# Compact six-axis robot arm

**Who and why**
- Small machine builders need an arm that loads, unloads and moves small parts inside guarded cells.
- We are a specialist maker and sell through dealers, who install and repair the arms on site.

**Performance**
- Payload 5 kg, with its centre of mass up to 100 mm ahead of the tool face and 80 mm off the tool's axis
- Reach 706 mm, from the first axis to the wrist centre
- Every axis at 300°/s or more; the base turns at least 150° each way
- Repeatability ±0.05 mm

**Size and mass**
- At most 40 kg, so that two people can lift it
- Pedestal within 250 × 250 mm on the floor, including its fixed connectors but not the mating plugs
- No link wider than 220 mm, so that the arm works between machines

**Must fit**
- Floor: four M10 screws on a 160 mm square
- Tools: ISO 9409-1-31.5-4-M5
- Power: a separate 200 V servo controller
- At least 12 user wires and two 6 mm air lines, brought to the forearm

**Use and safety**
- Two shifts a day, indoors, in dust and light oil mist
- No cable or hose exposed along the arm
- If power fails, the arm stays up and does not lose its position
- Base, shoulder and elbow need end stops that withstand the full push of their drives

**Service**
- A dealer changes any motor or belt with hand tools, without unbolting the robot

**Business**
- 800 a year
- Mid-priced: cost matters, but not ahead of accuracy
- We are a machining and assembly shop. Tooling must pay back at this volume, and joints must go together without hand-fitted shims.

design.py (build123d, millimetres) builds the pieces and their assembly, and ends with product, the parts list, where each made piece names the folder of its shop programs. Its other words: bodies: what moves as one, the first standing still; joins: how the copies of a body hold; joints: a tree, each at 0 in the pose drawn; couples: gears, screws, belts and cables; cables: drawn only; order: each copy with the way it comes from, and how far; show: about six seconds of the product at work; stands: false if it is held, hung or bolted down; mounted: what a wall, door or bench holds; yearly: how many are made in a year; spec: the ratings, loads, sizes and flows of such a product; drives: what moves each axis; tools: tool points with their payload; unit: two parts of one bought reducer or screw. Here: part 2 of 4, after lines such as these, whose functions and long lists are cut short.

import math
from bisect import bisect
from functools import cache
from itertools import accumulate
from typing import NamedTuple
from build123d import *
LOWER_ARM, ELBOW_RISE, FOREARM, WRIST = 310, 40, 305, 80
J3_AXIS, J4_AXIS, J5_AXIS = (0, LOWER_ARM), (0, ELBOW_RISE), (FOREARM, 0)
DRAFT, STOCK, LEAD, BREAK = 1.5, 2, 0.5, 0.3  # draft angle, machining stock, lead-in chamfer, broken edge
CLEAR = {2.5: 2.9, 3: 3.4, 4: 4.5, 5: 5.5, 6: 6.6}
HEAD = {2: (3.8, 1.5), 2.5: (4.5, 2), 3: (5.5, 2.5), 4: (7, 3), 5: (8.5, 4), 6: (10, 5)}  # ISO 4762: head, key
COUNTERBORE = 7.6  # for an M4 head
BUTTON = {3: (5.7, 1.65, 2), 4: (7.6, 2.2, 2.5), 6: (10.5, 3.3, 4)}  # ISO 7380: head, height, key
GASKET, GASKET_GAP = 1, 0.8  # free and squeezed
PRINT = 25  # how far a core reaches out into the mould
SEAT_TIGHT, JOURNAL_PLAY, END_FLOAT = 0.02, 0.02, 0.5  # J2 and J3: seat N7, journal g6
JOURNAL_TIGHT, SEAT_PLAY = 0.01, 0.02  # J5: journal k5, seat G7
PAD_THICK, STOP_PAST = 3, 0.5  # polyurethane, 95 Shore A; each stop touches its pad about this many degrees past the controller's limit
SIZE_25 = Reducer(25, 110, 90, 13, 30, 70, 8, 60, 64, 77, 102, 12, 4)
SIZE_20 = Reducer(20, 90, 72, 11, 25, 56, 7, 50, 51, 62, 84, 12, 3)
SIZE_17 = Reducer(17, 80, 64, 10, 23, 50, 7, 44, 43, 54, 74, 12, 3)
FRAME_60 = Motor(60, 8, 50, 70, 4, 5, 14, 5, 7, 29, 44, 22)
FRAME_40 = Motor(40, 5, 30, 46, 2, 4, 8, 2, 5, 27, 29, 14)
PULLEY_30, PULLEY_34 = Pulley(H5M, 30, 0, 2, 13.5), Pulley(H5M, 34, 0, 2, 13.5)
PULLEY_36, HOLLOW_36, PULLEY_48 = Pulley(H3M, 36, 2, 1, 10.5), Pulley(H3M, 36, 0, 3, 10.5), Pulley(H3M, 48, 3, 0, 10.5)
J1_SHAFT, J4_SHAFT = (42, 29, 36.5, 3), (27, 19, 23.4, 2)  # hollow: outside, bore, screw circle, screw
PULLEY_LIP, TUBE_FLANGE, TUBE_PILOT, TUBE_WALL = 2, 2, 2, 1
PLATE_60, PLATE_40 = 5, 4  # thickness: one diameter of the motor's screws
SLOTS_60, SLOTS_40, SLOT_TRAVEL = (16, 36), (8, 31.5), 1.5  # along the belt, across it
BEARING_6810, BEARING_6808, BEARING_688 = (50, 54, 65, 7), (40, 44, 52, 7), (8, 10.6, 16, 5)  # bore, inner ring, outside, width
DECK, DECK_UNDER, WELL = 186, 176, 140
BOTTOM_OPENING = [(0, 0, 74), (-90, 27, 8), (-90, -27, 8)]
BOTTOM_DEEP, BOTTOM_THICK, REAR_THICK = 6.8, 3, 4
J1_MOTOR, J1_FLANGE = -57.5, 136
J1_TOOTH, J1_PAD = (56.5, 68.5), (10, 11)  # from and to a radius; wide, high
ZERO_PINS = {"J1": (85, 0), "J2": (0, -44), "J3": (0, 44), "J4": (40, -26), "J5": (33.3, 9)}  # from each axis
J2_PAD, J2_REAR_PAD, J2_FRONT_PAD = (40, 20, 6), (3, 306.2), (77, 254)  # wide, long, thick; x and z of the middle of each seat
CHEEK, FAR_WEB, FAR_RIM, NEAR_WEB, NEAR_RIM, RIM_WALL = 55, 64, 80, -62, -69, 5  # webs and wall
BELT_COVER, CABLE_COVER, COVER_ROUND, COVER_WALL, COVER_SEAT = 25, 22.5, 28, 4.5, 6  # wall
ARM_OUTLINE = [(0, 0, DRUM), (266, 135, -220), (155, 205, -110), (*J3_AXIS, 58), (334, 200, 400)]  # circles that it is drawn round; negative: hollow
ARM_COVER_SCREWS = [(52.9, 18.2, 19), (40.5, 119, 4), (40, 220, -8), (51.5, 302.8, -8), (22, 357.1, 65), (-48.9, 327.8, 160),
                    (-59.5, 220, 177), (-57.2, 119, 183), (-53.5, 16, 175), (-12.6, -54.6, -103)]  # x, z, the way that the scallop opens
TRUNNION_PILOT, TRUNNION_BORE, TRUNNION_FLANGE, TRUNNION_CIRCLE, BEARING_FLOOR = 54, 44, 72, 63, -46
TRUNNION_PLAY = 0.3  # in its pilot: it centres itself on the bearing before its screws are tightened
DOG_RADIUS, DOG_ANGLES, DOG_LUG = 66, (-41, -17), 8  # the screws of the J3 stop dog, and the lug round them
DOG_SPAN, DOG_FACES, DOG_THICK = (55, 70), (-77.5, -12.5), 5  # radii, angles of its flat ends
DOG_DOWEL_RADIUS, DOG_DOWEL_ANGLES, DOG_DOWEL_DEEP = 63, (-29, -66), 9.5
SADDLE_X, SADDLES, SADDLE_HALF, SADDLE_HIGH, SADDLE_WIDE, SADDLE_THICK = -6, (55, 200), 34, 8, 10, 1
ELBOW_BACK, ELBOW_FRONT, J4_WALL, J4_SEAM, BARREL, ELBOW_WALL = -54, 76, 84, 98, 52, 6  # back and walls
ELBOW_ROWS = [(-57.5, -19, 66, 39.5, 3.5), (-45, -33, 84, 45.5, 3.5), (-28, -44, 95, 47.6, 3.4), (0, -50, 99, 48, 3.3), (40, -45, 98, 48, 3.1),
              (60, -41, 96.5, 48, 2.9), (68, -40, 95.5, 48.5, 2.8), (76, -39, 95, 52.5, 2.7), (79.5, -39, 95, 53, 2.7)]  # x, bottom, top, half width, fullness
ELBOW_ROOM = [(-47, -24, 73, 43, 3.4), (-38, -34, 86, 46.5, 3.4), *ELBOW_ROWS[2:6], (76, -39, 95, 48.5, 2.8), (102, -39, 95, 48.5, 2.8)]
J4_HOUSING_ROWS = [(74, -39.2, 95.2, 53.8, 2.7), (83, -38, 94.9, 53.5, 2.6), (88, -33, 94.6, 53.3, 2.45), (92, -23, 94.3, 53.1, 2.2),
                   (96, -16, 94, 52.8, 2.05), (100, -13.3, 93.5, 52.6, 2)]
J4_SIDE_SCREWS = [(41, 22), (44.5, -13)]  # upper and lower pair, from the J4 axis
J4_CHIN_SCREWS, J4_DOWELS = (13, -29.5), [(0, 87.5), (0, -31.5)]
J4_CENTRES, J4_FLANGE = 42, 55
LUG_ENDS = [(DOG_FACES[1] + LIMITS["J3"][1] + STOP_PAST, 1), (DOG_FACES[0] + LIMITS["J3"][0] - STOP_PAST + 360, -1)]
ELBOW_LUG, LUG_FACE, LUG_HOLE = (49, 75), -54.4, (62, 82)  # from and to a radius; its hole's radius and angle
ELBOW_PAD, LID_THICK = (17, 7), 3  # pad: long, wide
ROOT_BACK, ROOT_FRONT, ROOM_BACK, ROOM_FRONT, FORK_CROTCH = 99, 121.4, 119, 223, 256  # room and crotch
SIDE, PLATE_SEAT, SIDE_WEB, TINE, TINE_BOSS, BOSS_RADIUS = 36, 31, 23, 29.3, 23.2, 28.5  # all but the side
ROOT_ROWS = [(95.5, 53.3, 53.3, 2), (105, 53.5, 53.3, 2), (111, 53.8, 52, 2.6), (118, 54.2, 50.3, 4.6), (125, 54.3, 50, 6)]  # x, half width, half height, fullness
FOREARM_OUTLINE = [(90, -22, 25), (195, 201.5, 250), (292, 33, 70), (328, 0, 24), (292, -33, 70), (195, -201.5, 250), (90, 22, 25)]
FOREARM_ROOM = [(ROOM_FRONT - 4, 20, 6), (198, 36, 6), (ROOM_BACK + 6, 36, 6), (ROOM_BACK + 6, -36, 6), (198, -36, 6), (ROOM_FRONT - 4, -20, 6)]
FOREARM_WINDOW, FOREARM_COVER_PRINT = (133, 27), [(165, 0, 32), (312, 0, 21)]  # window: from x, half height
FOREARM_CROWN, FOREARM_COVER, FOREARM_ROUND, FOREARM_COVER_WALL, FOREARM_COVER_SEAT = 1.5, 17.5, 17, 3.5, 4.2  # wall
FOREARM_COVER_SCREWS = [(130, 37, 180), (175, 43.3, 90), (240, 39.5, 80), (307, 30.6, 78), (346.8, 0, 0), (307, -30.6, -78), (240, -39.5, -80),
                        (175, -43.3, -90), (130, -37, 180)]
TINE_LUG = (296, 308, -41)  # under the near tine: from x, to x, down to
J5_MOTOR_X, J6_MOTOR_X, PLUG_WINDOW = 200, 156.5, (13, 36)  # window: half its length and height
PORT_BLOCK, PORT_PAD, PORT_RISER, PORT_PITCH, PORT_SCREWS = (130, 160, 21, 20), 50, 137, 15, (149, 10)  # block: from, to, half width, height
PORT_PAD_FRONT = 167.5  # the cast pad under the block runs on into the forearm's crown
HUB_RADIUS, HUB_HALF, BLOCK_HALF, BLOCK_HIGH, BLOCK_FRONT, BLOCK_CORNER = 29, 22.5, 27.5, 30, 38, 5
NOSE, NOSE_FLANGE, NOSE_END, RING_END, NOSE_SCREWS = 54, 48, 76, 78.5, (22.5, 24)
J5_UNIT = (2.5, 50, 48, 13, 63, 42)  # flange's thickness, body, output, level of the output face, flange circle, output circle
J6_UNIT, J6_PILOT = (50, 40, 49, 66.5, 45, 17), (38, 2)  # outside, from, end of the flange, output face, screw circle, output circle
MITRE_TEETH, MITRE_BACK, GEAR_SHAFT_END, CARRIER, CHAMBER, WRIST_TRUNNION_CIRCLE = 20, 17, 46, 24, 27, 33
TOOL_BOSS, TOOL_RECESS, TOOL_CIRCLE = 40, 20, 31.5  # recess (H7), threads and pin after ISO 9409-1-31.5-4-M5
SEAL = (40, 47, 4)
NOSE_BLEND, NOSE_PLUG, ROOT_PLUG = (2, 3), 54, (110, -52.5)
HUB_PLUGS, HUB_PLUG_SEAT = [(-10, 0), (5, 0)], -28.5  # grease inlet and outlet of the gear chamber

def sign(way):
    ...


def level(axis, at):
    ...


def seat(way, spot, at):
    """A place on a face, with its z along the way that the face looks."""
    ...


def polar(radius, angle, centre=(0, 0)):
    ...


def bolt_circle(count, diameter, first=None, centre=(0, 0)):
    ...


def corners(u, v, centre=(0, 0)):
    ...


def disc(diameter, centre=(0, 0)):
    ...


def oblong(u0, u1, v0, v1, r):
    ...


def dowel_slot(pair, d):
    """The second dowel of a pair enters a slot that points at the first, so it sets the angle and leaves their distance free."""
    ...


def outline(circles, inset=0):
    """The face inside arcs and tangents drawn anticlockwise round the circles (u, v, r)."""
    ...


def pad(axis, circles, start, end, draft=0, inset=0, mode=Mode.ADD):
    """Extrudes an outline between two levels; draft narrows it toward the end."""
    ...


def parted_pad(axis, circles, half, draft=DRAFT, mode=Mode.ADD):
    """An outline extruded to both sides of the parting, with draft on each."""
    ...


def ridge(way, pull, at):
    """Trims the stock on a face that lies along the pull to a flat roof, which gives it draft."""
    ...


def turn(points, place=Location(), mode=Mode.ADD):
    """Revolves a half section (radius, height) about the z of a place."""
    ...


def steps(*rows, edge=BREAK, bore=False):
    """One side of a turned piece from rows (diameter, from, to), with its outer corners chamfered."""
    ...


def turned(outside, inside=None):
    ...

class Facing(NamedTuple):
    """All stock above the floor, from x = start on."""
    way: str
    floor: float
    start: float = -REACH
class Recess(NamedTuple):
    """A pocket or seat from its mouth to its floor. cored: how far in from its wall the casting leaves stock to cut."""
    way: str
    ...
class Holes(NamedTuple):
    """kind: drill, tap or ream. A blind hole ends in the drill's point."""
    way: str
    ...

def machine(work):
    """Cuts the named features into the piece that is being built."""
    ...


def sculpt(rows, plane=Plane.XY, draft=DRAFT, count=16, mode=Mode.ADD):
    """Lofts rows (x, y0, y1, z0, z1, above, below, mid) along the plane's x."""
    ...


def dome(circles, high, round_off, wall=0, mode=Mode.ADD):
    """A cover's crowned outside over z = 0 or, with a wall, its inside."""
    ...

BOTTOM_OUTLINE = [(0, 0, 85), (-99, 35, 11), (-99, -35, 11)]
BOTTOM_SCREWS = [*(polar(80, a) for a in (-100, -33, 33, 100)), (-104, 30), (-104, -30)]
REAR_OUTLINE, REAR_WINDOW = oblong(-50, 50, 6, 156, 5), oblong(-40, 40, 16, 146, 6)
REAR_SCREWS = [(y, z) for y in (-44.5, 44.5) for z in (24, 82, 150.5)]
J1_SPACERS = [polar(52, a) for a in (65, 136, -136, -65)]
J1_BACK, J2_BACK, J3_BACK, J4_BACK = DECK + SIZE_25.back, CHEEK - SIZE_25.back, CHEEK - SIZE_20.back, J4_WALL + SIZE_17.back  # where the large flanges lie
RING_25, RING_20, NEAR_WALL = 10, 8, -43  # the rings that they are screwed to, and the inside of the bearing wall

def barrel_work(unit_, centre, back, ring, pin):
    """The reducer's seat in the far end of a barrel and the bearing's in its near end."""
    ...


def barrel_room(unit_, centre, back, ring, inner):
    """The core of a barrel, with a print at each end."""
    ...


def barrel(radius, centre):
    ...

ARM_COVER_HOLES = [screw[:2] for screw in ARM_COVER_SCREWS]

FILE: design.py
def cover_work(screws, high, seat_at, screw):
    """A cover lies on z = 0. Each screw sits in a scallop that opens to the side."""
    r = HEAD[screw][0] / 2 + 0.75
    return {
        "joint face": Facing("-Z", 0),
        **{f"scallop {k + 1}": Recess("+Z", [(x, y, r), (*polar(7, angle, (x, y)), r)], high, seat_at) for k, (x, y, angle) in enumerate(screws)},
        "screw holes": Holes("-Z", [s[:2] for s in screws], 0, CLEAR[screw], seat_at, through=True),
    }


def cover_casting(circles, screws, high, round_off, wall, boss, print_outline, back=None):
    """The crowned outside, and the core with its print. back: where the cover is closed by a straight wall."""
    with BuildPart() as skin:
        dome(circles, high, round_off)
        if back:
            split(bisect_by=Plane((back, 0, 0), z_dir=(1, 0, -0.02)))
    with BuildPart() as room:
        dome(circles, high, round_off, wall)
        if back:
            split(bisect_by=Plane((back + wall, 0, 0), z_dir=(1, 0, -0.035)))
        for x, y, angle in screws:
            pad("Z", [(x, y, boss), (*polar(8, angle, (x, y)), boss + 3.5)], high + 1, -STOCK - 2, 2, -0.9, Mode.SUBTRACT)
        split(bisect_by=Plane.XY.offset(-STOCK))
        pad("Z", print_outline, -STOCK + 1, -STOCK - 20, 3)
    return skin.part, room.part


def cover_piece(casting, work):
    with BuildPart() as cover:
        add(casting[0])
        add(casting[1], mode=Mode.SUBTRACT)
        machine(work)
    return cover.part


def flipped(rows):
    """An outline or a list of screws as seen from the other side."""
    return [(-u, v, w) for u, v, w in rows[::-1]]


BELT_COVER_SCREWS = [(u, v, 180 - angle) for u, v, angle in flipped(ARM_COVER_SCREWS)]
CABLE_COVER_WORK = cover_work(ARM_COVER_SCREWS, CABLE_COVER, COVER_SEAT, 4)
BELT_COVER_WORK = cover_work(BELT_COVER_SCREWS, BELT_COVER, COVER_SEAT, 4)


ARM_COVER_PRINT = [(-5, 0, 37), (-8, LOWER_ARM, 33)]


@cache
def cable_cover_casting():
    return cover_casting(ARM_OUTLINE, ARM_COVER_SCREWS, CABLE_COVER, COVER_ROUND, COVER_WALL, 6.5, ARM_COVER_PRINT)


@cache
def belt_cover_casting():
    return cover_casting(flipped(ARM_OUTLINE), BELT_COVER_SCREWS, BELT_COVER, COVER_ROUND, COVER_WALL, 6.5, flipped(ARM_COVER_PRINT))


def make_cable_cover():
    return cover_piece(cable_cover_casting(), CABLE_COVER_WORK)


def make_belt_cover():
    return cover_piece(belt_cover_casting(), BELT_COVER_WORK)


# ================================================================ elbow and J4 housing
SIDEWAYS = Plane((0, 0, 0), x_dir=(1, 0, 0), z_dir=(0, -1, 0))
J4_KEY_HOLES = [(s * y, z) for y, z in J4_SIDE_SCREWS for s in (-1, 1)]
J4_SCREWS = [*((y, ELBOW_RISE + z) for y, z in J4_KEY_HOLES), *((s * J4_CHIN_SCREWS[0], J4_CHIN_SCREWS[1]) for s in (-1, 1))]
J4_MOTOR = (0, ELBOW_RISE - J4_CENTRES)
J4_SPACERS = corners(SLOTS_40[1], SLOTS_40[0], J4_MOTOR)
LID_OUTLINE, LID_WINDOW, LID_SCREWS = oblong(-31, 31, -15, 60, 9), oblong(-20, 20, -6, 51, 6), corners(25.5, 26, (0, 22.5))
PAD_FLOOR = LUG_FACE + ELBOW_PAD[1]


def on_lug(end, u0, u1, v0, v1, r):
    """An oblong that lies along the radius on which the stop dog meets a pad; v runs into the lug."""
    angle, side = end
    return [(*polar(side * v, angle + 90, polar(u, angle)), r) for u, v, r in oblong(u0, u1, v0, v1, r)][::side]


def lug_outline(inner, outer, back, r):
    """From end to end of the lug; back: how far each end lies behind its pad's face."""
    return [(*polar(side * (back + r), angle + 90, polar(u, angle)), r)
            for (angle, side), radii in zip(LUG_ENDS, ((inner + r, outer - r), (outer - r, inner + r))) for u in radii]


ELBOW_WORK = {
    **barrel_work(SIZE_20, (0, 0), J3_BACK, RING_20, ZERO_PINS["J3"]),
    "lug face": Recess("-Y", lug_outline(ELBOW_LUG[0] - 3, ELBOW_LUG[1] + 3, -2, 6.5), LUG_FACE - STOCK, LUG_FACE),
    **{f"stop pad seat {k + 1}": Recess("-Y", on_lug(end, DOG_SPAN[0] - 2.4, ELBOW_LUG[1] + 4, -3, PAD_THICK, 2.3), LUG_FACE, PAD_FLOOR)
       for k, end in enumerate(LUG_ENDS)},
    "lug thread": Holes("-Y", [polar(*LUG_HOLE)], LUG_FACE, 3, 6, "tap"),
    "front face": Facing("+X", ELBOW_FRONT),
    "J4 housing threads": Holes("+X", J4_SCREWS, ELBOW_FRONT, 4, 9.5, "tap"),
    "J4 housing dowel hole": Holes("+X", J4_DOWELS[:1], ELBOW_FRONT, 4, 7, "ream"),
    "J4 housing dowel slot": Recess("+X", dowel_slot(J4_DOWELS, 4), ELBOW_FRONT, ELBOW_FRONT - 7),
    "lid face": Facing("-X", ELBOW_BACK),
    "lid threads": Holes("-X", LID_SCREWS, ELBOW_BACK, 3, 5, "tap"),
}


def elbow_rows(rows, wall=0):
    return [(x, bottom + wall, top - wall, wall - half, half - wall, full, full, 0) for x, bottom, top, half, full in rows]


@cache
def elbow_skin():
    """Parted on y = 0."""
    with BuildPart() as skin:
        sculpt(elbow_rows(ELBOW_ROWS), SIDEWAYS, count=24)
        barrel(BARREL, (0, 0))
        pad("Y", lug_outline(*ELBOW_LUG, 0.5, 3), -25, LUG_FACE - STOCK + 0.3, 1.5)  # J3 stop lug
        ridge("+X", "+Y", ELBOW_FRONT + 3.3)
        ridge("-X", "+Y", -ELBOW_BACK + 3.2)
    return skin.part


@cache
def elbow_room():
    """The core, with prints at both ends of the barrel, in front and behind."""
    with BuildPart() as room:
        sculpt(elbow_rows(ELBOW_ROOM, ELBOW_WALL), SIDEWAYS)
        pad("Y", disc(2 * BARREL - 1), J3_BACK - RING_20, 60, mode=Mode.SUBTRACT)
        for spot in J4_SCREWS + J4_DOWELS:
            pad("X", disc(11, spot), ELBOW_FRONT - 17, ELBOW_FRONT + 3.2, mode=Mode.SUBTRACT)
        barrel_room(SIZE_20, (0, 0), J3_BACK, RING_20, BARREL - 6.5)
        parted_pad("Y", oblong(ELBOW_BACK - PRINT, ELBOW_BACK + 16, -6.5, 51.5, 5), 20)
        ridge("+X", "+Y", ELBOW_FRONT + PRINT)
    return room.part


def make_elbow():
    with BuildPart() as elbow:
        add(elbow_skin())
        add(elbow_room(), mode=Mode.SUBTRACT)
        machine(ELBOW_WORK)
    return elbow.part


J4_HOUSING_WORK = {
    "front face": Facing("+X", J4_SEAM),
    "reducer recess": Recess("+X", disc(SIZE_17.flange + 1.4, J4_AXIS), J4_SEAM, J4_WALL, cored=22),
    "reducer pilot": Recess("+X", disc(SIZE_17.pilot, J4_AXIS), J4_WALL, ELBOW_FRONT - 0.5, fit=True, cored=3),
    **{f"counterbore {k + 1}": Recess("+X", disc(COUNTERBORE, spot), J4_SEAM, J4_WALL) for k, spot in enumerate(J4_SCREWS)},
    "reducer screw holes": Holes("+X", bolt_circle(SIZE_17.screws, SIZE_17.small_circle, centre=J4_AXIS), J4_WALL, CLEAR[3],
                                 J4_WALL - ELBOW_FRONT + STOCK, through=True),
    "screw holes": Holes("+X", J4_SCREWS, J4_WALL, CLEAR[4], J4_WALL - ELBOW_FRONT + STOCK, through=True),
    "zero pin hole": Holes("+X", [(ZERO_PINS["J4"][0], ELBOW_RISE + ZERO_PINS["J4"][1])], J4_SEAM, 4, 6, "ream"),
    "rear face": Facing("-X", ELBOW_FRONT),
    "dowel holes": Holes("-X", J4_DOWELS, ELBOW_FRONT, 4, 6, "ream"),
    "motor plate threads": Holes("-X", J4_SPACERS, ELBOW_FRONT, 3, 10, "tap"),
}


@cache
def j4_housing_skin():
    """Parted at its rear face."""
    recess, pilot = SIZE_17.flange / 2 + 0.7 - STOCK, SIZE_17.pilot / 2 - STOCK
    with BuildPart() as skin:
        sculpt(elbow_rows(J4_HOUSING_ROWS), SIDEWAYS, count=20)
        turn([(0, 70), (pilot - 0.6, 70), (pilot, J4_WALL + STOCK), (recess - 3, J4_WALL + STOCK), (recess - 0.6, J4_WALL + 4.5), (recess, 102),
              (0, 102)], seat("+X", J4_AXIS, 0), Mode.SUBTRACT)
    return skin.part


def make_j4_housing():
    with BuildPart() as housing:
        add(j4_housing_skin())
        machine(J4_HOUSING_WORK)
    return housing.part


# ================================================================ forearm and its covers
FOREARM_COVER_HOLES = [screw[:2] for screw in FOREARM_COVER_SCREWS]
PORT_HOLES = [(PORT_SCREWS[0], s * PORT_SCREWS[1]) for s in (-1, 1)]
J5_EARS = [polar(J5_UNIT[4] / 2, angle) for angle in (-30, 0, 30, 150, 180, 210)]
J5_FLANGE_SCREWS = [(FOREARM + x, z) for x, z in J5_EARS]
TINE_BEARING = -24.5  # inner face of the bearing in the near tine


def side_work(way, motor_x, other_x):
    """One motor is screwed to this side; the other ends here, with its plugs in a window."""
    s, (long, high) = sign(way), PLUG_WINDOW
    return {
        f"cover shoulder {way}": Recess(way, oblong(ROOT_FRONT, ROOT_FRONT + 22, -64, 64, 10.5), s * (SIDE + 19), s * SIDE),
        f"cover face {way}": Facing(way, s * SIDE, ROOT_FRONT + 12),
        f"motor plate seat {way}": Recess(way, oblong(motor_x - 23, motor_x + 23, -38, 38, 6.5), s * SIDE, s * PLATE_SEAT),
        f"plug window {way}": Recess(way, oblong(other_x - long, other_x + long, -high, high, 6.5), s * SIDE, s * (SIDE_WEB - 0.5)),
        f"motor plate threads {way}": Holes(way, corners(*SLOTS_40, (motor_x, 0)), s * PLATE_SEAT, 3, PLATE_SEAT - SIDE_WEB, "tap", True),
        f"cover threads {way}": Holes(way, [h for h in FOREARM_COVER_HOLES if h[0] < ROOM_FRONT], s * SIDE, 3, 6, "tap"),
        f"cover threads in the tine {way}": Holes(way, [h for h in FOREARM_COVER_HOLES if h[0] > ROOM_FRONT], s * SIDE, 3, SIDE - TINE, "tap", True),
    }


FOREARM_WORK = {
    **side_work("+Y", J5_MOTOR_X, J6_MOTOR_X),
    "J5 reducer bore": Recess("+Y", disc(J5_UNIT[1], J5_AXIS), SIDE, TINE_BOSS - 3, fit=True),
    "J5 reducer threads": Holes("+Y", J5_FLANGE_SCREWS, SIDE, 3, SIDE - TINE, "tap", True),
    **side_work("-Y", J6_MOTOR_X, J5_MOTOR_X),
    "bearing seat": Recess("-Y", disc(BEARING_6808[2] + SEAT_PLAY, J5_AXIS), -SIDE, -TINE_BOSS + 3, fit=True),
    "J5 zero pin hole": Holes("-Y", [(FOREARM + ZERO_PINS["J5"][0], ZERO_PINS["J5"][1])], -SIDE, 3, SIDE - TINE, "ream", True),
    "grease plug seat": Recess("-Y", disc(COUNTERBORE, (ROOT_PLUG[0], 0)), ROOT_PLUG[1] - 2, ROOT_PLUG[1]),
    "grease way": Holes("-Y", [(ROOT_PLUG[0], 0)], ROOT_PLUG[1], 2.5, -ROOT_PLUG[1] - SIZE_17.boss / 2 + STOCK, through=True),
    "grease plug thread": Holes("-Y", [(ROOT_PLUG[0], 0)], ROOT_PLUG[1], 3, 7, "tap"),
    "root face": Facing("-X", ROOT_BACK),
    "reducer recess": Recess("-X", disc(SIZE_17.flange + 1.4), ROOT_BACK, J4_BACK, cored=19),
    "reducer pilot": Recess("-X", disc(SIZE_17.boss), J4_BACK, ROOM_BACK + 0.5, fit=True, cored=3),
    "reducer threads": Holes("-X", bolt_circle(SIZE_17.screws, SIZE_17.large_circle), J4_BACK, 3, 8, "tap"),
    "key holes": Holes("-X", J4_KEY_HOLES, ROOT_BACK, 7.5, ROOT_FRONT - ROOT_BACK, through=True),
    "J4 zero pin hole": Holes("-X", [ZERO_PINS["J4"]], ROOT_BACK, 4, ROOT_FRONT - ROOT_BACK, "ream", True),
    "fork gap": Recess("+Z", oblong(FOREARM - 42, FOREARM + 42, -TINE_BOSS, TINE_BOSS, 10.5), BOSS_RADIUS + 1, -BOSS_RADIUS - 1, cored=3),
    "port pad": Recess("+Z", oblong(PORT_BLOCK[0] - 4, PORT_PAD_FRONT + 4.5, -30, 30, 10.5), PORT_PAD + STOCK + 1, PORT_PAD),
    "port slot": Recess("+Z", [(PORT_RISER, -PORT_PITCH, 6), (PORT_RISER, PORT_PITCH, 6)], PORT_PAD, 40),
    "port threads": Holes("+Z", PORT_HOLES, PORT_PAD, 4, 8, "tap", True),
}


@cache
def forearm_skin():
    """Root, body and fork, parted on z = 0."""
    with BuildPart() as gap:
        pad("Y", oblong(190, 380, -70, 70, 5), -40, 40)
        pad("Y", [(FORK_CROTCH - 14, 0, 12), (FORK_CROTCH - 14 - 80, 80, 12), (FORK_CROTCH - 14 - 80, -80, 12)], -41, 41, mode=Mode.SUBTRACT)
        with BuildSketch(Plane.YZ.offset(180)):
            Polygon(*[(s * (TINE + abs(z) * math.tan(math.radians(1.1))), s * z) for s in (1, -1) for z in (-75, 0, 75)], align=None)
        extrude(amount=210, mode=Mode.INTERSECT)
        for way in ("+Y", "-Y"):
            turn([(0, TINE_BOSS - STOCK - 0.6), (BOSS_RADIUS, TINE_BOSS - STOCK + 0.4), (BOSS_RADIUS, 40), (0, 40)], seat(way, J5_AXIS, 0),
                 Mode.SUBTRACT)
    with BuildPart() as root:
        sculpt([(x, -half, half, -high, high, full, full, 0) for x, half, high, full in ROOT_ROWS], count=9)
        ridge("+X", "+Z", ROOT_FRONT + 2.9)
    with BuildPart() as skin:
        loft([level("Y", y) * outline(FOREARM_OUTLINE, inset) for y, inset in ((-SIDE - 4, 0.35), (0, -FOREARM_CROWN), (SIDE + 4, 0.35))])
        split(bisect_by=Plane.YZ.offset(ROOT_FRONT - 1))
        ridge("+Y", "+Z", SIDE + 3.2)
        ridge("-Y", "+Z", SIDE + 3.2)
        add(gap.part, mode=Mode.SUBTRACT)
        add(root.part)
        pad("Z", oblong(*TINE_LUG[:2], -SIDE - STOCK, -TINE - 1.2, 3), TINE_LUG[2] + 7, TINE_LUG[2], 3)
        pad("Z", oblong(PORT_BLOCK[0] - 1.5, PORT_PAD_FRONT, -PORT_BLOCK[2] - 1.5, PORT_BLOCK[2] + 1.5, 5), 45, PORT_PAD + STOCK, 5)
        ridge("-X", "+Z", -ROOT_BACK + 3.3)
    return skin.part


@cache
def forearm_room():
    """The motor room's core, with prints at both sides and behind."""
    recess, pilot = SIZE_17.flange / 2 + 0.7 - STOCK, SIZE_17.boss / 2 - STOCK
    with BuildPart() as room:
        pad("Y", FOREARM_ROOM, -SIDE_WEB, SIDE_WEB)
        parted_pad("Z", oblong(FOREARM_WINDOW[0], ROOM_FRONT + 0.7, -SIDE - PRINT, SIDE + PRINT, 4), FOREARM_WINDOW[1])
        turn([(0, ROOT_BACK - PRINT), (recess, ROOT_BACK - PRINT), (recess, J4_BACK - 2 * STOCK), (recess - 2, J4_BACK - STOCK),
              (pilot, J4_BACK - STOCK), (pilot - 1, ROOM_BACK + 1), (0, ROOM_BACK + 1)], seat("+X", (0, 0), 0))
        ridge("-X", "+Z", PRINT - 1 - ROOT_BACK)
    return room.part


def make_forearm():
    with BuildPart() as forearm:
        add(forearm_skin())
        add(forearm_room(), mode=Mode.SUBTRACT)
        machine(FOREARM_WORK)
    return forearm.part


FOREARM_COVER_WORK = {**cover_work(FOREARM_COVER_SCREWS, FOREARM_COVER, FOREARM_COVER_SEAT, 3),
                      "pulley relief": Recess("-Z", disc(PULLEY_48.outside + 6, J5_AXIS), 0, 11, cored=8)}


@cache
def forearm_cover_casting():
    return cover_casting(FOREARM_OUTLINE, FOREARM_COVER_SCREWS, FOREARM_COVER, FOREARM_ROUND, FOREARM_COVER_WALL, 5.5, FOREARM_COVER_PRINT,
                         ROOT_FRONT + 0.8)


def make_forearm_cover():
    return cover_piece(forearm_cover_casting(), FOREARM_COVER_WORK)


PORT_TOP = PORT_PAD + PORT_BLOCK[3]
PORT_LEVEL = PORT_PAD + PORT_BLOCK[3] / 2 + 2
OUTLET_LONG, OUTLET_CAP = 10, 14  # an angled M12 plug in the cap's place ends 20 behind the socket, clear of the J4 housing
PORT_SIDE = [(PORT_BLOCK[0] - 4, PORT_PAD - 4, 2), (PORT_BLOCK[1] - 1, PORT_PAD - 4, 2), (PORT_BLOCK[1] - 12, PORT_TOP - 12, 12),
             (PORT_BLOCK[0] - 4, PORT_TOP - 2, 2)]
AIR_SPOTS = [s * PORT_PITCH for s in (-1, 1)]
PORT_WORK = {
    "underside": Facing("-Z", PORT_PAD),
    "air inlets": Holes("-Z", [(PORT_RISER, y) for y in AIR_SPOTS], PORT_PAD, 5, 5.5, "tap"),
    "air risers": Holes("-Z", [(PORT_RISER, y) for y in AIR_SPOTS], PORT_PAD, 3, 13.5),
    "cable hole": Holes("-Z", [(PORT_RISER, 0)], PORT_PAD, 8, 12),
    "screw holes": Holes("-Z", PORT_HOLES, PORT_PAD, CLEAR[4], PORT_BLOCK[3], through=True),
    **{f"counterbore {k + 1}": Recess("+Z", disc(COUNTERBORE, spot), PORT_TOP, PORT_PAD + 13) for k, spot in enumerate(PORT_HOLES)},
    "rear face": Facing("-X", PORT_BLOCK[0]),
    "air outlets": Holes("-X", [(y, PORT_LEVEL) for y in AIR_SPOTS], PORT_BLOCK[0], 5, 5.2, "tap"),
    "socket thread": Holes("-X", [(0, PORT_LEVEL)], PORT_BLOCK[0], 12, 8, "tap"),
}


def make_user_port():
    with BuildPart() as port:
        pad("Y", PORT_SIDE, -PORT_BLOCK[2], PORT_BLOCK[2])
        machine(PORT_WORK)
    return port.part


# ================================================================ wrist
HUB_OUTLINE = [(0, 0, HUB_RADIUS), (BLOCK_FRONT + 1, -BLOCK_HIGH - 0.5 + 2, 2), (BLOCK_FRONT + 1, BLOCK_HIGH + 0.5 - 2, 2)]
BLOCK_OUTLINE = oblong(-BLOCK_HALF, BLOCK_HALF, -BLOCK_HIGH, BLOCK_HIGH, BLOCK_CORNER)
J5_OUTPUT_HOLES, J5_SCREW_SEAT = bolt_circle(8, J5_UNIT[5]), -17
J5_OUTPUT_SCREWS = J5_OUTPUT_HOLES[1:-1]  # the carrier lies in the way of the other two

J6_SCREWS = [polar(J6_UNIT[4] / 2, angle) for angle in (45, 90, 135, 225, 270, 315)]
WRIST_TRUNNION_SCREWS = bolt_circle(4, WRIST_TRUNNION_CIRCLE, 45)
CARRIER_SEAT = BLOCK_FRONT - 2
WRIST_WORK = {
    "front face": Facing("+X", BLOCK_FRONT),
    "carrier recess": Recess("+X", disc(J6_UNIT[0]), BLOCK_FRONT, CARRIER_SEAT, fit=True),
    "carrier bore": Recess("+X", disc(CARRIER), CARRIER_SEAT, 5, fit=True),
    "J6 reducer threads": Holes("+X", J6_SCREWS, CARRIER_SEAT, 2.5, 8, "tap"),
    "nose threads": Holes("+X", corners(*NOSE_SCREWS), BLOCK_FRONT, 4, 7.5, "tap"),
    **{f"hub face {way}": Recess(way, disc(2 * HUB_RADIUS + 3), sign(way) * (BLOCK_HALF + 2), sign(way) * HUB_HALF) for way in ("+Y", "-Y")},
    "J5 output seat": Recess("+Y", disc(J5_UNIT[2]), HUB_HALF, J5_UNIT[3], fit=True),
    "gear chamber": Recess("-Y", disc(CHAMBER), -HUB_HALF, J5_UNIT[3] - 1.5, fit=True),
    **{f"counterbore {k + 1}": Recess("-Y", disc(6, spot), -HUB_HALF, J5_SCREW_SEAT) for k, spot in enumerate(J5_OUTPUT_SCREWS)},
    "J5 output screw holes": Holes("+Y", J5_OUTPUT_SCREWS, J5_UNIT[3], CLEAR[3], J5_UNIT[3] - J5_SCREW_SEAT, through=True),
    "zero pin hole": Holes("-Y", [ZERO_PINS["J5"]], -BLOCK_HALF - 1, 3, 5, "ream"),
    **{f"grease plug seat {k + 1}": Recess("-X", disc(COUNTERBORE, spot), -HUB_RADIUS, HUB_PLUG_SEAT) for k, spot in enumerate(HUB_PLUGS)},
    "grease ways": Holes("-X", HUB_PLUGS, HUB_PLUG_SEAT, 2.5, -HUB_PLUG_SEAT - CHAMBER / 2, through=True),
    "grease plug threads": Holes("-X", HUB_PLUGS, HUB_PLUG_SEAT, 3, 7, "tap"),
    "trunnion threads": Holes("-Y", WRIST_TRUNNION_SCREWS, -HUB_HALF, 3, 6.5, "tap"),
}


def make_wrist_housing():
    with BuildPart() as housing:
        pad("Y", HUB_OUTLINE, -BLOCK_HALF - 1, BLOCK_HALF + 1)
        pad("X", BLOCK_OUTLINE, -HUB_RADIUS - 1, BLOCK_FRONT + 4, mode=Mode.INTERSECT)
        machine(WRIST_WORK)
    return housing.part


# The turned pieces of the wrist lie along z, measured from the wrist centre.
NOSE_TURNED = ([*steps((79, BLOCK_FRONT, NOSE_FLANGE)), (NOSE / 2 + NOSE_BLEND[0], NOSE_FLANGE), (NOSE / 2, NOSE_FLANGE + NOSE_BLEND[1]),
                (NOSE / 2, NOSE_END)],
               steps((J6_UNIT[0], BLOCK_FRONT, NOSE_END), edge=LEAD, bore=True))
NOSE_WORK = {
    "screw holes": Holes("+Z", corners(*NOSE_SCREWS), NOSE_FLANGE, CLEAR[4], NOSE_FLANGE - BLOCK_FRONT, through=True),
    "grease plug thread": Holes("-X", [(0, NOSE_PLUG)], -NOSE / 2, 3, (NOSE - J6_UNIT[0]) / 2, "tap", True),  # over the J6 reducer's port
}
RING_SPIGOT = J6_UNIT[0] + 0.08  # pressed into the nose
RING_TURNED = ([*steps((RING_SPIGOT, NOSE_END - 5, NOSE_END), edge=LEAD)[:2], (RING_SPIGOT / 2, NOSE_END), (NOSE / 2, NOSE_END),
                (NOSE / 2, RING_END - 1), (NOSE / 2 - 1, RING_END)],
               steps((SEAL[1], NOSE_END - 5, RING_END - 1.2), (TOOL_BOSS + 1, RING_END - 1.2, RING_END), bore=True))
FLANGE_TURNED = steps((24, J6_UNIT[3] - 1.5, J6_UNIT[3] + 0.5), (TOOL_BOSS, J6_UNIT[3] + 0.5, WRIST), edge=LEAD), None
J6_OUTPUT_SCREWS, J6_OUTPUT = bolt_circle(6, J6_UNIT[5]), J6_UNIT[3] - 1.5
FLANGE_WORK = {
    "tool recess": Recess("+Z", disc(TOOL_RECESS), WRIST, WRIST - 6, fit=True),
    "tool threads": Holes("+Z", bolt_circle(4, TOOL_CIRCLE), WRIST, 5, 8, "tap"),
    "tool pin hole": Holes("+Z", [(0, -TOOL_CIRCLE / 2)], WRIST, 5, 7, "ream"),
    "reducer threads": Holes("-Z", J6_OUTPUT_SCREWS, J6_OUTPUT, 3, 5, "tap"),
}


def make_nose():
    with BuildPart() as nose:
        turned(*NOSE_TURNED)
        pad("Z", BLOCK_OUTLINE, BLOCK_FRONT - 1, NOSE_END + 1, mode=Mode.INTERSECT)
        machine(NOSE_WORK)
    return nose.part


def make_nose_ring():
    with BuildPart() as ring:
        turned(*RING_TURNED)
    return ring.part


def make_tool_flange():
    with BuildPart() as flange:
        turned(*FLANGE_TURNED)
        machine(FLANGE_WORK)
    return flange.part


# ================================================================ turned pieces of the drives
# The arm trunnion lies along z with its flange on z = 0 and its journal below.
TRUNNION_TIP, TRUNNION_SHOULDER = NEAR_WEB - BEARING_FLOOR - LEAD, NEAR_WEB - BEARING_FLOOR + BEARING_6810[3] + END_FLOAT
TRUNNION_TURNED = (steps((BEARING_6810[0] - JOURNAL_PLAY, TRUNNION_TIP, TRUNNION_SHOULDER), (TRUNNION_PILOT - TRUNNION_PLAY, TRUNNION_SHOULDER, 0),
                         (TRUNNION_FLANGE, 0, 3), edge=LEAD),
                   steps((TRUNNION_BORE, TRUNNION_TIP, 3), edge=1, bore=True))
TRUNNION_WORK = {"screw holes": Holes("+Z", bolt_circle(6, TRUNNION_CIRCLE, 0), 3, CLEAR[4], 3, through=True)}
# Both gear shafts run in two 688 bearings, one on each side of a shoulder.
GEAR_BEARINGS = (MITRE_BACK, SIDE - BEARING_688[3])
GEAR_SEAT = BEARING_688[2] - 0.01  # fit M6
GEAR_SEATS = steps((GEAR_SEAT, MITRE_BACK, MITRE_BACK + BEARING_688[3]), (13.5, MITRE_BACK + BEARING_688[3], GEAR_BEARINGS[1]),
                   (GEAR_SEAT, GEAR_BEARINGS[1], SIDE), bore=True)
TRUNNION_LIP = -TINE_BEARING + BEARING_6808[3]
TRUNNION_FACE = TRUNNION_LIP + 1.5
WRIST_TRUNNION_TURNED = steps((CHAMBER - 0.03, MITRE_BACK, HUB_HALF), (BEARING_6808[0] + JOURNAL_TIGHT, HUB_HALF, TRUNNION_LIP),
                              (43.5, TRUNNION_LIP, TRUNNION_FACE), (22, TRUNNION_FACE, SIDE)), GEAR_SEATS
WRIST_TRUNNION_WORK = {"screw holes": Holes("+Z", WRIST_TRUNNION_SCREWS, TRUNNION_FACE, CLEAR[3], TRUNNION_FACE - HUB_HALF, through=True)}
CARRIER_TURNED = (steps((CARRIER - 0.03, MITRE_BACK, CARRIER_SEAT), (J6_UNIT[0] - 0.03, CARRIER_SEAT, J6_UNIT[1])),
                  [*GEAR_SEATS[:-2], *steps((GEAR_SEAT, GEAR_BEARINGS[1], J6_UNIT[1] - J6_PILOT[1]), (J6_PILOT[0], J6_UNIT[1] - J6_PILOT[1], J6_UNIT[1]),
                                            bore=True)[2:]])
CARRIER_WORK = {"screw holes": Holes("+Z", J6_SCREWS, J6_UNIT[1], CLEAR[2.5], J6_UNIT[1] - CARRIER_SEAT, through=True)}
MITRE_FRONT, KEY = 8.6, (2, 6)
KEY_SPOTS = (12.8, 41.5)  # middles of the two keys
GEAR_SHAFT_TURNED = steps((9.8, MITRE_FRONT - 1.2, MITRE_FRONT), (BEARING_688[0], MITRE_FRONT, GEAR_SHAFT_END)), None
GEAR_SHAFT_WORK = {
    "end thread": Holes("+Z", [(0, 0)], GEAR_SHAFT_END, 3, 8, "tap"),
    **{f"keyseat {k + 1}": Recess("+X", [(0, z + s * (KEY[1] - KEY[0]) / 2, KEY[0] / 2) for s in (-1, 1)], BEARING_688[0] / 2,
                                  BEARING_688[0] / 2 - 1.2) for k, z in enumerate(KEY_SPOTS)},
}
BEARING_SPACER_TURNED = steps((10, MITRE_BACK + BEARING_688[3], GEAR_BEARINGS[1]),
                              edge=0.2), steps((8.1, MITRE_BACK + BEARING_688[3], GEAR_BEARINGS[1]), edge=0, bore=True)
J1_SPACER_LONG, J4_SPACER_LONG = DECK_UNDER - J1_FLANGE - PLATE_60, ELBOW_FRONT - J4_FLANGE - PLATE_40


def tube_sizes(unit_, shaft, end):
    """A cable tube in its reducer's frame: it is screwed to the boss, has a pilot in the boss's bore, and reaches through the shaft."""
    top, outside = unit_.back + unit_.boss_high, shaft[1] - 1
    return (steps((outside, end, top - TUBE_PILOT), (shaft[0] + 0.07, top - TUBE_PILOT, top), (unit_.boss - 0.1, top, top + TUBE_FLANGE), edge=0.2),
            [(outside / 2 - TUBE_WALL + 0.3, end), (outside / 2 - TUBE_WALL, end + 1), (outside / 2 - TUBE_WALL, top),
             (outside / 2 - TUBE_WALL + TUBE_FLANGE, top + TUBE_FLANGE)])


def tube_screws(unit_):
    return bolt_circle(4, unit_.boss - 12)


def tube_work(unit_):
    return {"screw holes": Holes("+Z", tube_screws(unit_), unit_.back + unit_.boss_high + TUBE_FLANGE, CLEAR[3], TUBE_FLANGE, through=True)}


# How far each hollow pulley's flange lies from its reducer's small face, so that its teeth are in line with the motor's.
J1_PULLEY = DECK - J1_FLANGE - FRAME_60.shoulder - PULLEY_30.length - PULLEY_34.flange
J4_PULLEY = J4_WALL - J4_FLANGE - FRAME_40.shoulder - PULLEY_36.length - HOLLOW_36.flange
J1_TUBE_TURNED = tube_sizes(SIZE_25, J1_SHAFT, -J1_PULLEY - PULLEY_34.length - 6)
J4_TUBE_TURNED = tube_sizes(SIZE_17, J4_SHAFT, -J4_PULLEY - HOLLOW_36.length - 8)
# The acetal bell mouth on the J4 tube's free end covers the pulley's screws. The tube ends at its z = 0.
MOUTH_GRIP, MOUTH_LONG, MOUTH_BORE = 4.5, 4, J4_SHAFT[1] - 1 - 2 * TUBE_WALL
MOUTH_TURNED = (steps((28, -MOUTH_GRIP, MOUTH_LONG), edge=LEAD),
                [*steps((J4_SHAFT[1] - 1.1, -MOUTH_GRIP, 0), bore=True)[:2], (J4_SHAFT[1] / 2 - 0.55, 0), (MOUTH_BORE / 2, 0),
                 *(polar(MOUTH_LONG - 0.5, angle, (MOUTH_BORE / 2 + MOUTH_LONG - 0.5, 0.5)) for angle in range(180, 89, -18))])
J1_TUBE_WORK, J4_TUBE_WORK = tube_work(SIZE_25), tube_work(SIZE_17)


def make_trunnion():
    with BuildPart() as trunnion:
        turned(*TRUNNION_TURNED)
        machine(TRUNNION_WORK)
    return trunnion.part


def make_wrist_trunnion():
    with BuildPart() as trunnion:
        turned(*WRIST_TRUNNION_TURNED)
        machine(WRIST_TRUNNION_WORK)
    return trunnion.part


def make_input_carrier():
    with BuildPart() as carrier:
        turned(*CARRIER_TURNED)
        machine(CARRIER_WORK)
    return carrier.part


def make_gear_shaft():
    with BuildPart() as shaft:
        turned(*GEAR_SHAFT_TURNED)
        machine(GEAR_SHAFT_WORK)
    return shaft.part


def make_bearing_spacer():
    with BuildPart() as spacer:
        turned(*BEARING_SPACER_TURNED)
    return spacer.part


def make_bell_mouth():
    with BuildPart() as mouth:
        turned(*MOUTH_TURNED)
    return mouth.part


def make_j1_cable_tube():
    with BuildPart() as tube:
        turned(*J1_TUBE_TURNED)
        machine(J1_TUBE_WORK)
    return tube.part


def make_j4_cable_tube():
    with BuildPart() as tube:
        turned(*J4_TUBE_TURNED)
        machine(J4_TUBE_WORK)
    return tube.part


# ================================================================ pulleys
PULLEY_COLLAR, PULLEY_HUB = 10.4, 20  # a fork pulley's collar bears on a bearing's inner ring; a hub fills the step below the flange or teeth


def pulley_blank(pulley, bore_rows):
    teeth_from = pulley.step + pulley.flange
    if pulley.flange:
        rows = [*([(PULLEY_HUB, 0, pulley.step)] if pulley.step else []), (pulley.rim, pulley.step, teeth_from)]
    else:
        rows = [(PULLEY_COLLAR, 0, LEAD), (PULLEY_HUB, LEAD, teeth_from)]
    return steps(*rows, (pulley.outside, teeth_from, pulley.length), edge=0.2), steps(*bore_rows, bore=True)


def hollow_bore(pulley, shaft):
    return [(shaft[0], 0, pulley.length - PULLEY_LIP), (shaft[1], pulley.length - PULLEY_LIP, pulley.length)]


def hollow_work(pulley, shaft):
    return {"screw holes": Holes("+Z", bolt_circle(4, shaft[2]), pulley.length, shaft[3] + 0.2, PULLEY_LIP, through=True)}


PULLEY_30_TURNED = pulley_blank(PULLEY_30, [(FRAME_60.shaft, 0, PULLEY_30.length)])
PULLEY_36_TURNED = pulley_blank(PULLEY_36, [(FRAME_40.shaft, 0, PULLEY_36.length)])
PULLEY_48_TURNED = pulley_blank(PULLEY_48, [(FRAME_40.shaft, 0, PULLEY_48.length)])
J1_PULLEY_TURNED, J1_PULLEY_WORK = pulley_blank(PULLEY_34, hollow_bore(PULLEY_34, J1_SHAFT)), hollow_work(PULLEY_34, J1_SHAFT)
J4_PULLEY_TURNED, J4_PULLEY_WORK = pulley_blank(HOLLOW_36, hollow_bore(HOLLOW_36, J4_SHAFT)), hollow_work(HOLLOW_36, J4_SHAFT)
KEYWAY = {14: 9.3, 8: 5}  # DIN 6885: from the axis to the keyway's floor


def groove_flank(pulley):
    """The +y half of the groove on +x: its bottom, the ends of its straight flank, and the middle and the end of the tip radius."""
    form, r = pulley.groove, pulley.outside / 2
    root = (r - form.deep + form.root, 0)
    beside = Vector(polar(form.root + form.tip, 90 + form.flare, root))
    way = Vector(polar(1, form.flare))
    tip = tuple(beside + way * (math.sqrt(beside.dot(way) ** 2 + (r - form.tip) ** 2 - beside.length ** 2) - beside.dot(way)))[:2]
    crest = math.degrees(math.atan2(tip[1], tip[0]))
    return [(r - form.deep, 0), polar(form.root, 90 + form.flare, root),
            *(polar(form.tip, angle, tip) for angle in (form.flare - 90, (form.flare - 90 + crest) / 2, crest))]


def grooves(pulley):
    """The grooves, from the flange to the end face."""
    bottom, *flank = groove_flank(pulley)
    half, pitch = [Vector(p) for p in flank], 360 / pulley.teeth
    other = [Vector(x, -y) for x, y in flank]
    tooth = [Edge.make_three_point_arc(*other[:0:-1]), Edge.make_line(other[1], other[0]), Edge.make_three_point_arc(other[0], bottom, half[0]),
             Edge.make_line(*half[:2]), Edge.make_three_point_arc(*half[1:]),
             Edge.make_three_point_arc(half[-1], polar(pulley.outside / 2, pitch / 2), other[-1].rotate(Axis.Z, pitch))]
    with BuildSketch(Plane.XY.offset(pulley.step + pulley.flange)) as gaps:
        Circle(pulley.rim)
        add(Face(Wire([edge.rotate(Axis.Z, k * pitch) for k in range(pulley.teeth) for edge in tooth])), mode=Mode.SUBTRACT)
    extrude(gaps.sketch, pulley.length, mode=Mode.SUBTRACT)


def keyway(motor, start, end):
    with BuildSketch(Plane.XY.offset(start)) as slot:
        Rectangle(KEYWAY[motor.shaft], motor.key, align=(Align.MIN, Align.CENTER))
    extrude(slot.sketch, end - start, mode=Mode.SUBTRACT)


def make_arm_pulley():
    with BuildPart() as pulley:
        turned(*PULLEY_30_TURNED)
        grooves(PULLEY_30)
        keyway(FRAME_60, 0, PULLEY_30.length)
    return pulley.part


def make_wrist_pulley():
    with BuildPart() as pulley:
        turned(*PULLEY_36_TURNED)
        grooves(PULLEY_36)
        keyway(FRAME_40, 0, PULLEY_36.length)
    return pulley.part


def make_fork_pulley():
    """The motor's pulley guides the belt, so this one has no flanges."""
    with BuildPart() as pulley:
        turned(*PULLEY_48_TURNED)
        grooves(PULLEY_48)
        keyway(FRAME_40, 0, PULLEY_48.length)
    return pulley.part


def make_j1_hollow_pulley():
    with BuildPart() as pulley:
        turned(*J1_PULLEY_TURNED)
        grooves(PULLEY_34)
        machine(J1_PULLEY_WORK)
    return pulley.part


def make_j4_hollow_pulley():
    with BuildPart() as pulley:
        turned(*J4_PULLEY_TURNED)
        grooves(HOLLOW_36)
        machine(J4_PULLEY_WORK)
    return pulley.part


# ================================================================ sheet pieces; each lies on z = 0
def blank(circles, thick, windows=()):
    pad("Z", circles, 0, thick)
    for window in windows:
        pad("Z", window, 0, thick, mode=Mode.SUBTRACT)


def slot(spot, screw):
    """Tension slots run along x."""
    return [(spot[0] + s * SLOT_TRAVEL, spot[1], CLEAR[screw] / 2) for s in (-1, 1)]


def motor_screws(motor, centre=(0, 0)):
    return bolt_circle(motor.screws, motor.circle, 45, centre)


def plate_outline(motor, slots, ear):
    square, ears = corners(motor.frame / 2 - 4, motor.frame / 2 - 4), corners(slots[0] + 2, slots[1])
    return [(*square[0], 4.5), (*ears[0], ear), (*ears[1], ear), (*square[1], 4.5), (*square[2], 4.5), (*ears[2], ear), (*ears[3], ear),
            (*square[3], 4.5)]


ARM_PLATE_WORK = {"motor threads": Holes("+Z", motor_screws(FRAME_60), PLATE_60, 5, PLATE_60, "tap", True)}
WRIST_PLATE_WORK = {"motor threads": Holes("+Z", motor_screws(FRAME_40), PLATE_40, 4, PLATE_40, "tap", True)}
# A tie bracket lies on z = 0 with its screws on the y axis; its tongue stands up on the -x side, against the harness, and its head keeps the tie on.
BRACKET_HALF, BRACKET_EAR, BRACKET_THICK, TONGUE_WIDE, TONGUE_HIGH = tube_screws(SIZE_17)[0][1], 3, 1, 7, 11
TONGUE_HEAD, TIE_WIDE, TIE_FROM = (12, 3), 4.8, 2.9  # head: wide, high
BRACKET_HOLES, J1_BRACKET_X = [(0, side * BRACKET_HALF) for side in (-1, 1)], 15.5
J1_PLATE_WORK = {
    "motor threads": Holes("+Z", motor_screws(FRAME_60, (J1_MOTOR, 0)), PLATE_60, 5, PLATE_60, "tap", True),
    "bracket threads": Holes("+Z", [(J1_BRACKET_X, y) for _, y in BRACKET_HOLES], PLATE_60, 3, PLATE_60, "tap", True),
}


def make_arm_motor_plate():
    with BuildPart() as plate:
        blank(plate_outline(FRAME_60, SLOTS_60, 5.7), PLATE_60, [disc(FRAME_60.pilot + 0.3), *(slot(spot, 5) for spot in corners(*SLOTS_60))])
        machine(ARM_PLATE_WORK)
    return plate.part


def make_wrist_motor_plate():
    with BuildPart() as plate:
        blank(plate_outline(FRAME_40, SLOTS_40, 5), PLATE_40, [disc(FRAME_40.pilot + 0.3), *(slot(spot, 3) for spot in corners(*SLOTS_40))])
        machine(WRIST_PLATE_WORK)
    return plate.part


def make_j1_motor_plate():
    ears = [(*spot, 8.5) for spot in J1_SPACERS]
    with BuildPart() as plate:
        blank([*ears[:2], (J1_MOTOR - 26, 26, 4.5), (J1_MOTOR - 26, -26, 4.5), *ears[2:]], PLATE_60,
              [disc(FRAME_60.pilot + 0.3, (J1_MOTOR, 0)), disc(33), *(slot(spot, 5) for spot in J1_SPACERS)])
        machine(J1_PLATE_WORK)
    return plate.part


def make_tie_bracket():
    t, face = BRACKET_THICK, -BRACKET_EAR - 2 * BRACKET_THICK
    with BuildPart() as bracket:
        blank([(*spot, BRACKET_EAR) for spot in BRACKET_HOLES], t, [disc(CLEAR[3], spot) for spot in BRACKET_HOLES])
        with BuildSketch(Plane.XZ) as tongue:
            Polygon((0, 0), (0, t), (face + t, t), (face + t, TONGUE_HIGH), (face, TONGUE_HIGH), (face, 0), align=None)
            for corner, radius in (((face + t, t), t), ((face, 0), 2 * t)):
                fillet(tongue.vertices().sort_by_distance((*corner, 0))[0], radius)
        extrude(amount=TONGUE_WIDE / 2, both=True)
        pad("X", oblong(-TONGUE_HEAD[0] / 2, TONGUE_HEAD[0] / 2, TONGUE_HIGH - TONGUE_HEAD[1], TONGUE_HIGH, 1), face, face + t)
    return bracket.part


WASHER_THICK = {5: 3, 3: 1}  # by the end screw, whose pull the washer carries across the pulley's bore


def make_arm_flange_washer():
    with BuildPart() as washer:
        blank(disc(PULLEY_30.rim), WASHER_THICK[5], [disc(5.2)])
    return washer.part


def make_wrist_flange_washer():
    with BuildPart() as washer:
        blank(disc(PULLEY_36.rim), WASHER_THICK[3], [disc(3.2)])
    return washer.part


def make_bottom_plate():
    with BuildPart() as plate:
        blank(BOTTOM_OUTLINE, BOTTOM_THICK, [disc(CLEAR[4], spot) for spot in BOTTOM_SCREWS])
    return plate.part


# On the rear plate, x is the robot's y and z looks into the pedestal.
POWER_SOCKET, SIGNAL_SOCKET, USER_SOCKET, AIR_INLETS = (-20, 37), (20, 37), (31, 82), [(-32, 64), (-32, 82)]
EARTH = [(0, 82), (12, 82)]  # a screw for the wire from the power socket, and one for the wire to the turret
LOCK_WASHER = {3: (3.2, 6, 0.4), 4: (4.3, 8, 0.5)}  # bore, outside, pressed height
LUG_THICK, LUG_BARREL = 0.8, (4.2, 5, 11)  # the earth wires' ring terminals; barrel: diameter, from and to a radius
# MIL-DTL-26482 receptacles, shell 20. They go in from behind, so that the harness comes off the plate and the J1 belt passes over its end.
SOCKET, SOCKET_FLANGE, SOCKET_REAR = (31.8, 36.5, 14.7), 2.4, 12.5  # barrel, flange, half the square of its screws
BOARD, BOARD_CENTRE, BOARD_HOLES, STANDOFF = (74, 36, 1.6), (0, 120), corners(33, 14), 6
HOLDER_HOLES = [(-23.25, 11), (23.25, -1)]  # for the pegs of the AA cell holder
# The battery board sits on a hatch of its own, so that the rear plate stays shut while the cell is changed.
HATCH_OUTLINE, HATCH_WINDOW, HATCH_SCREWS = oblong(-43, 43, -28, 28, 5), oblong(-38, 38, -19, 19, 2), corners(30, 23.2)
HATCH_HOLES = [(BOARD_CENTRE[0] + x, BOARD_CENTRE[1] + y) for x, y in HATCH_SCREWS]
HATCH_WORK = {"standoff threads": Holes("+Z", BOARD_HOLES, REAR_THICK, 3, REAR_THICK, "tap", True)}
SOCKET_SCREWS = [spot for socket in (POWER_SOCKET, SIGNAL_SOCKET) for spot in corners(SOCKET[2], SOCKET[2], socket)]
REAR_WORK = {
    "socket and hatch threads": Holes("+Z", SOCKET_SCREWS + HATCH_HOLES, REAR_THICK, 3, REAR_THICK, "tap", True),
    "earth threads": Holes("+Z", EARTH, REAR_THICK, 4, REAR_THICK, "tap", True),
    "user socket thread": Holes("+Z", [USER_SOCKET], REAR_THICK, 12, REAR_THICK, "tap", True),
    "air inlet threads": Holes("+Z", AIR_INLETS, REAR_THICK, 10, REAR_THICK, "tap", True),
}


def make_rear_plate():
    with BuildPart() as plate:
        blank(REAR_OUTLINE, REAR_THICK,
              [*(disc(CLEAR[4], spot) for spot in REAR_SCREWS), *(disc(SOCKET[0] + 1.7, spot) for spot in (POWER_SOCKET, SIGNAL_SOCKET)),
               [(BOARD_CENTRE[0] + x, BOARD_CENTRE[1] + y, r) for x, y, r in HATCH_WINDOW]])
        machine(REAR_WORK)
    return plate.part


def make_battery_hatch():
    with BuildPart() as hatch:
        blank(HATCH_OUTLINE, REAR_THICK, [disc(CLEAR[3], spot) for spot in HATCH_SCREWS])
        machine(HATCH_WORK)
    return hatch.part


def make_elbow_lid():
    with BuildPart() as lid:
        blank(LID_OUTLINE, LID_THICK, [disc(CLEAR[3], spot) for spot in LID_SCREWS])
    return lid.part


DOG_HOLES = [polar(DOG_RADIUS, angle) for angle in DOG_ANGLES]
DOG_DOWEL_HOLES = [polar(DOG_DOWEL_RADIUS, angle) for angle in DOG_DOWEL_ANGLES]
DOG_WORK = {"screw threads": Holes("+Z", DOG_HOLES, DOG_THICK, 4, DOG_THICK, "tap", True),
            "dowel hole": Holes("+Z", DOG_DOWEL_HOLES[:1], DOG_THICK, 6, DOG_THICK, "ream", True),
            "dowel slot": Recess("+Z", dowel_slot(DOG_DOWEL_HOLES, 6), DOG_THICK, -0.5)}


def make_stop_dog():
    """A sector about J3, whose two flat ends meet the elbow's pads."""
    with BuildPart() as dog:
        with BuildSketch():
            Circle(DOG_SPAN[1])
            Circle(DOG_SPAN[0], mode=Mode.SUBTRACT)
            Polygon((0, 0), *(polar(2 * DOG_SPAN[1], angle) for angle in DOG_FACES), align=None, mode=Mode.INTERSECT)
        extrude(amount=DOG_THICK)
        fillet(dog.edges().filter_by(Axis.Z), 0.6)
        machine(DOG_WORK)
    return dog.part


def make_pad(wide, long, thick):
    with BuildPart() as rubber:
        blank(oblong(-wide / 2, wide / 2, -long / 2, long / 2, 1), thick)
    return rubber.part


def make_stop_pad():
    return make_pad(*ELBOW_PAD, PAD_THICK)


def make_j1_pad():
    return make_pad(*J1_PAD, PAD_THICK)


def make_j2_pad():
    return make_pad(*J2_PAD)


SADDLE_BRIDGE, SADDLE_END, SADDLE_BEND = SADDLE_HALF - 7, SADDLE_HALF + 4.5, 1  # half the span inside, half the length, inner radius


def make_cable_saddle():
    t, inner = SADDLE_THICK, SADDLE_BRIDGE
    with BuildPart() as saddle:
        with BuildSketch(Plane.XZ) as strip:
            half = [(inner, SADDLE_HIGH), (inner, 0), (SADDLE_END, 0), (SADDLE_END, t), (inner + t, t), (inner + t, SADDLE_HIGH + t)]
            Polygon(*half, *((-x, z) for x, z in half[::-1]), align=None)
            for corner, radius in ((half[0], SADDLE_BEND), (half[4], SADDLE_BEND), (half[1], SADDLE_BEND + t), (half[5], SADDLE_BEND + t)):
                fillet([v for v in strip.vertices() if math.dist((abs(v.X), v.Y), corner) < 0.01], radius)
        extrude(amount=SADDLE_WIDE / 2, both=True)
        with Locations((-SADDLE_HALF, 0, t), (SADDLE_HALF, 0, t)):
            Hole(CLEAR[4] / 2, t + 1)
    return saddle.part


def gasket(circles, window, holes, screw, boss=0, back=None):
    """A flat ring with an eye at each screw. back: where it ends in a straight bar."""
    with BuildSketch() as inside:
        add(window)
        if back:
            split(bisect_by=Plane.YZ.offset(back + 3.5))
        if boss:
            with Locations(*holes):
                Circle(boss, mode=Mode.SUBTRACT)
            largest = inside.faces().sort_by(SortBy.AREA)[-1]
            fillet([v for v in largest.vertices() if any(abs(math.dist((v.X, v.Y), hole) - boss) < 0.01 for hole in holes)], 1.5)
    with BuildSketch() as ring:
        add(outline(circles, 0.2))
        if back:
            split(bisect_by=Plane.YZ.offset(back))
        add(inside.sketch.faces().sort_by(SortBy.AREA)[-1], mode=Mode.SUBTRACT)
        with Locations(*holes):
            Circle(screw / 2 + 0.1, mode=Mode.SUBTRACT)
    extrude(ring.sketch, GASKET)


def make_arm_gasket():
    with BuildPart() as rubber:
        gasket(ARM_OUTLINE, outline(ARM_OUTLINE, COVER_WALL), ARM_COVER_HOLES, 4, 6)
    return rubber.part


def make_forearm_gasket():
    with BuildPart() as rubber:
        gasket(FOREARM_OUTLINE, outline(FOREARM_OUTLINE, FOREARM_COVER_WALL), FOREARM_COVER_HOLES, 3, 4.8, ROOT_FRONT + 0.8)
    return rubber.part


def make_rear_gasket():
    with BuildPart() as rubber:
        gasket(REAR_OUTLINE, outline(REAR_WINDOW, 1), REAR_SCREWS, 4)
    return rubber.part


def make_bottom_gasket():
    with BuildPart() as rubber:
        gasket(BOTTOM_OUTLINE, outline(BOTTOM_OPENING), BOTTOM_SCREWS, 4)
    return rubber.part


def make_lid_gasket():
    with BuildPart() as rubber:
        gasket(LID_OUTLINE, outline(LID_WINDOW), LID_SCREWS, 3)
    return rubber.part


def make_hatch_gasket():
    with BuildPart() as rubber:
        gasket(HATCH_OUTLINE, outline(HATCH_WINDOW), HATCH_SCREWS, 3)
    return rubber.part


def make_battery_board():
    with BuildPart() as board:
        with BuildSketch():
            Rectangle(*BOARD[:2])
            with Locations(*BOARD_HOLES):
                Circle(1.6, mode=Mode.SUBTRACT)
            with Locations(*HOLDER_HOLES):
                Circle(1.3, mode=Mode.SUBTRACT)
        extrude(amount=BOARD[2])
    return board.part


# ================================================================ bought parts, to catalogue sizes
def hex_socket(across, top, deep):
    with BuildSketch(Plane.XY.offset(top)) as key:
        RegularPolygon(across / 2, 6, major_radius=False)
    extrude(key.sketch, -deep, mode=Mode.SUBTRACT)


@cache
def make_screw(d, length, button=False):
    """ISO 4762, or ISO 7380 with a button head."""
    shank = [(0, -length), (0.38 * d, -length), (d / 2, 0.12 * d - length), (d / 2, 0)]
    with BuildPart() as screw:
        if button:
            head, high, key = BUTTON[d]
            turn([*shank, (head / 2, 0), (head / 2, 0.15 * high), (0.45 * head, 0.4 * high), (0.21 * head + 0.3, high), (0, high)])
        else:
            (head, key), high = HEAD[d], d
            turn([*shank, (head / 2, 0), (head / 2, 0.9 * d), (0.45 * head, d), (0, d)])
        hex_socket(key, high, 0.55 * high)
    return screw.part


def make_dowel(d, length):
    with BuildPart() as dowel:
        turned(steps((d, 0, length), edge=d / 10))
    return dowel.part


def make_sleeve(inside, outside, start, end):
    """A bearing ring, a seal or a washer."""
    with BuildPart() as sleeve:
        turned(steps((outside, start, end), edge=0), steps((inside, start, end), edge=0, bore=True))
    return sleeve.part


def make_inner_ring(bearing):
    return make_sleeve(bearing[0], bearing[1], 0, bearing[3])
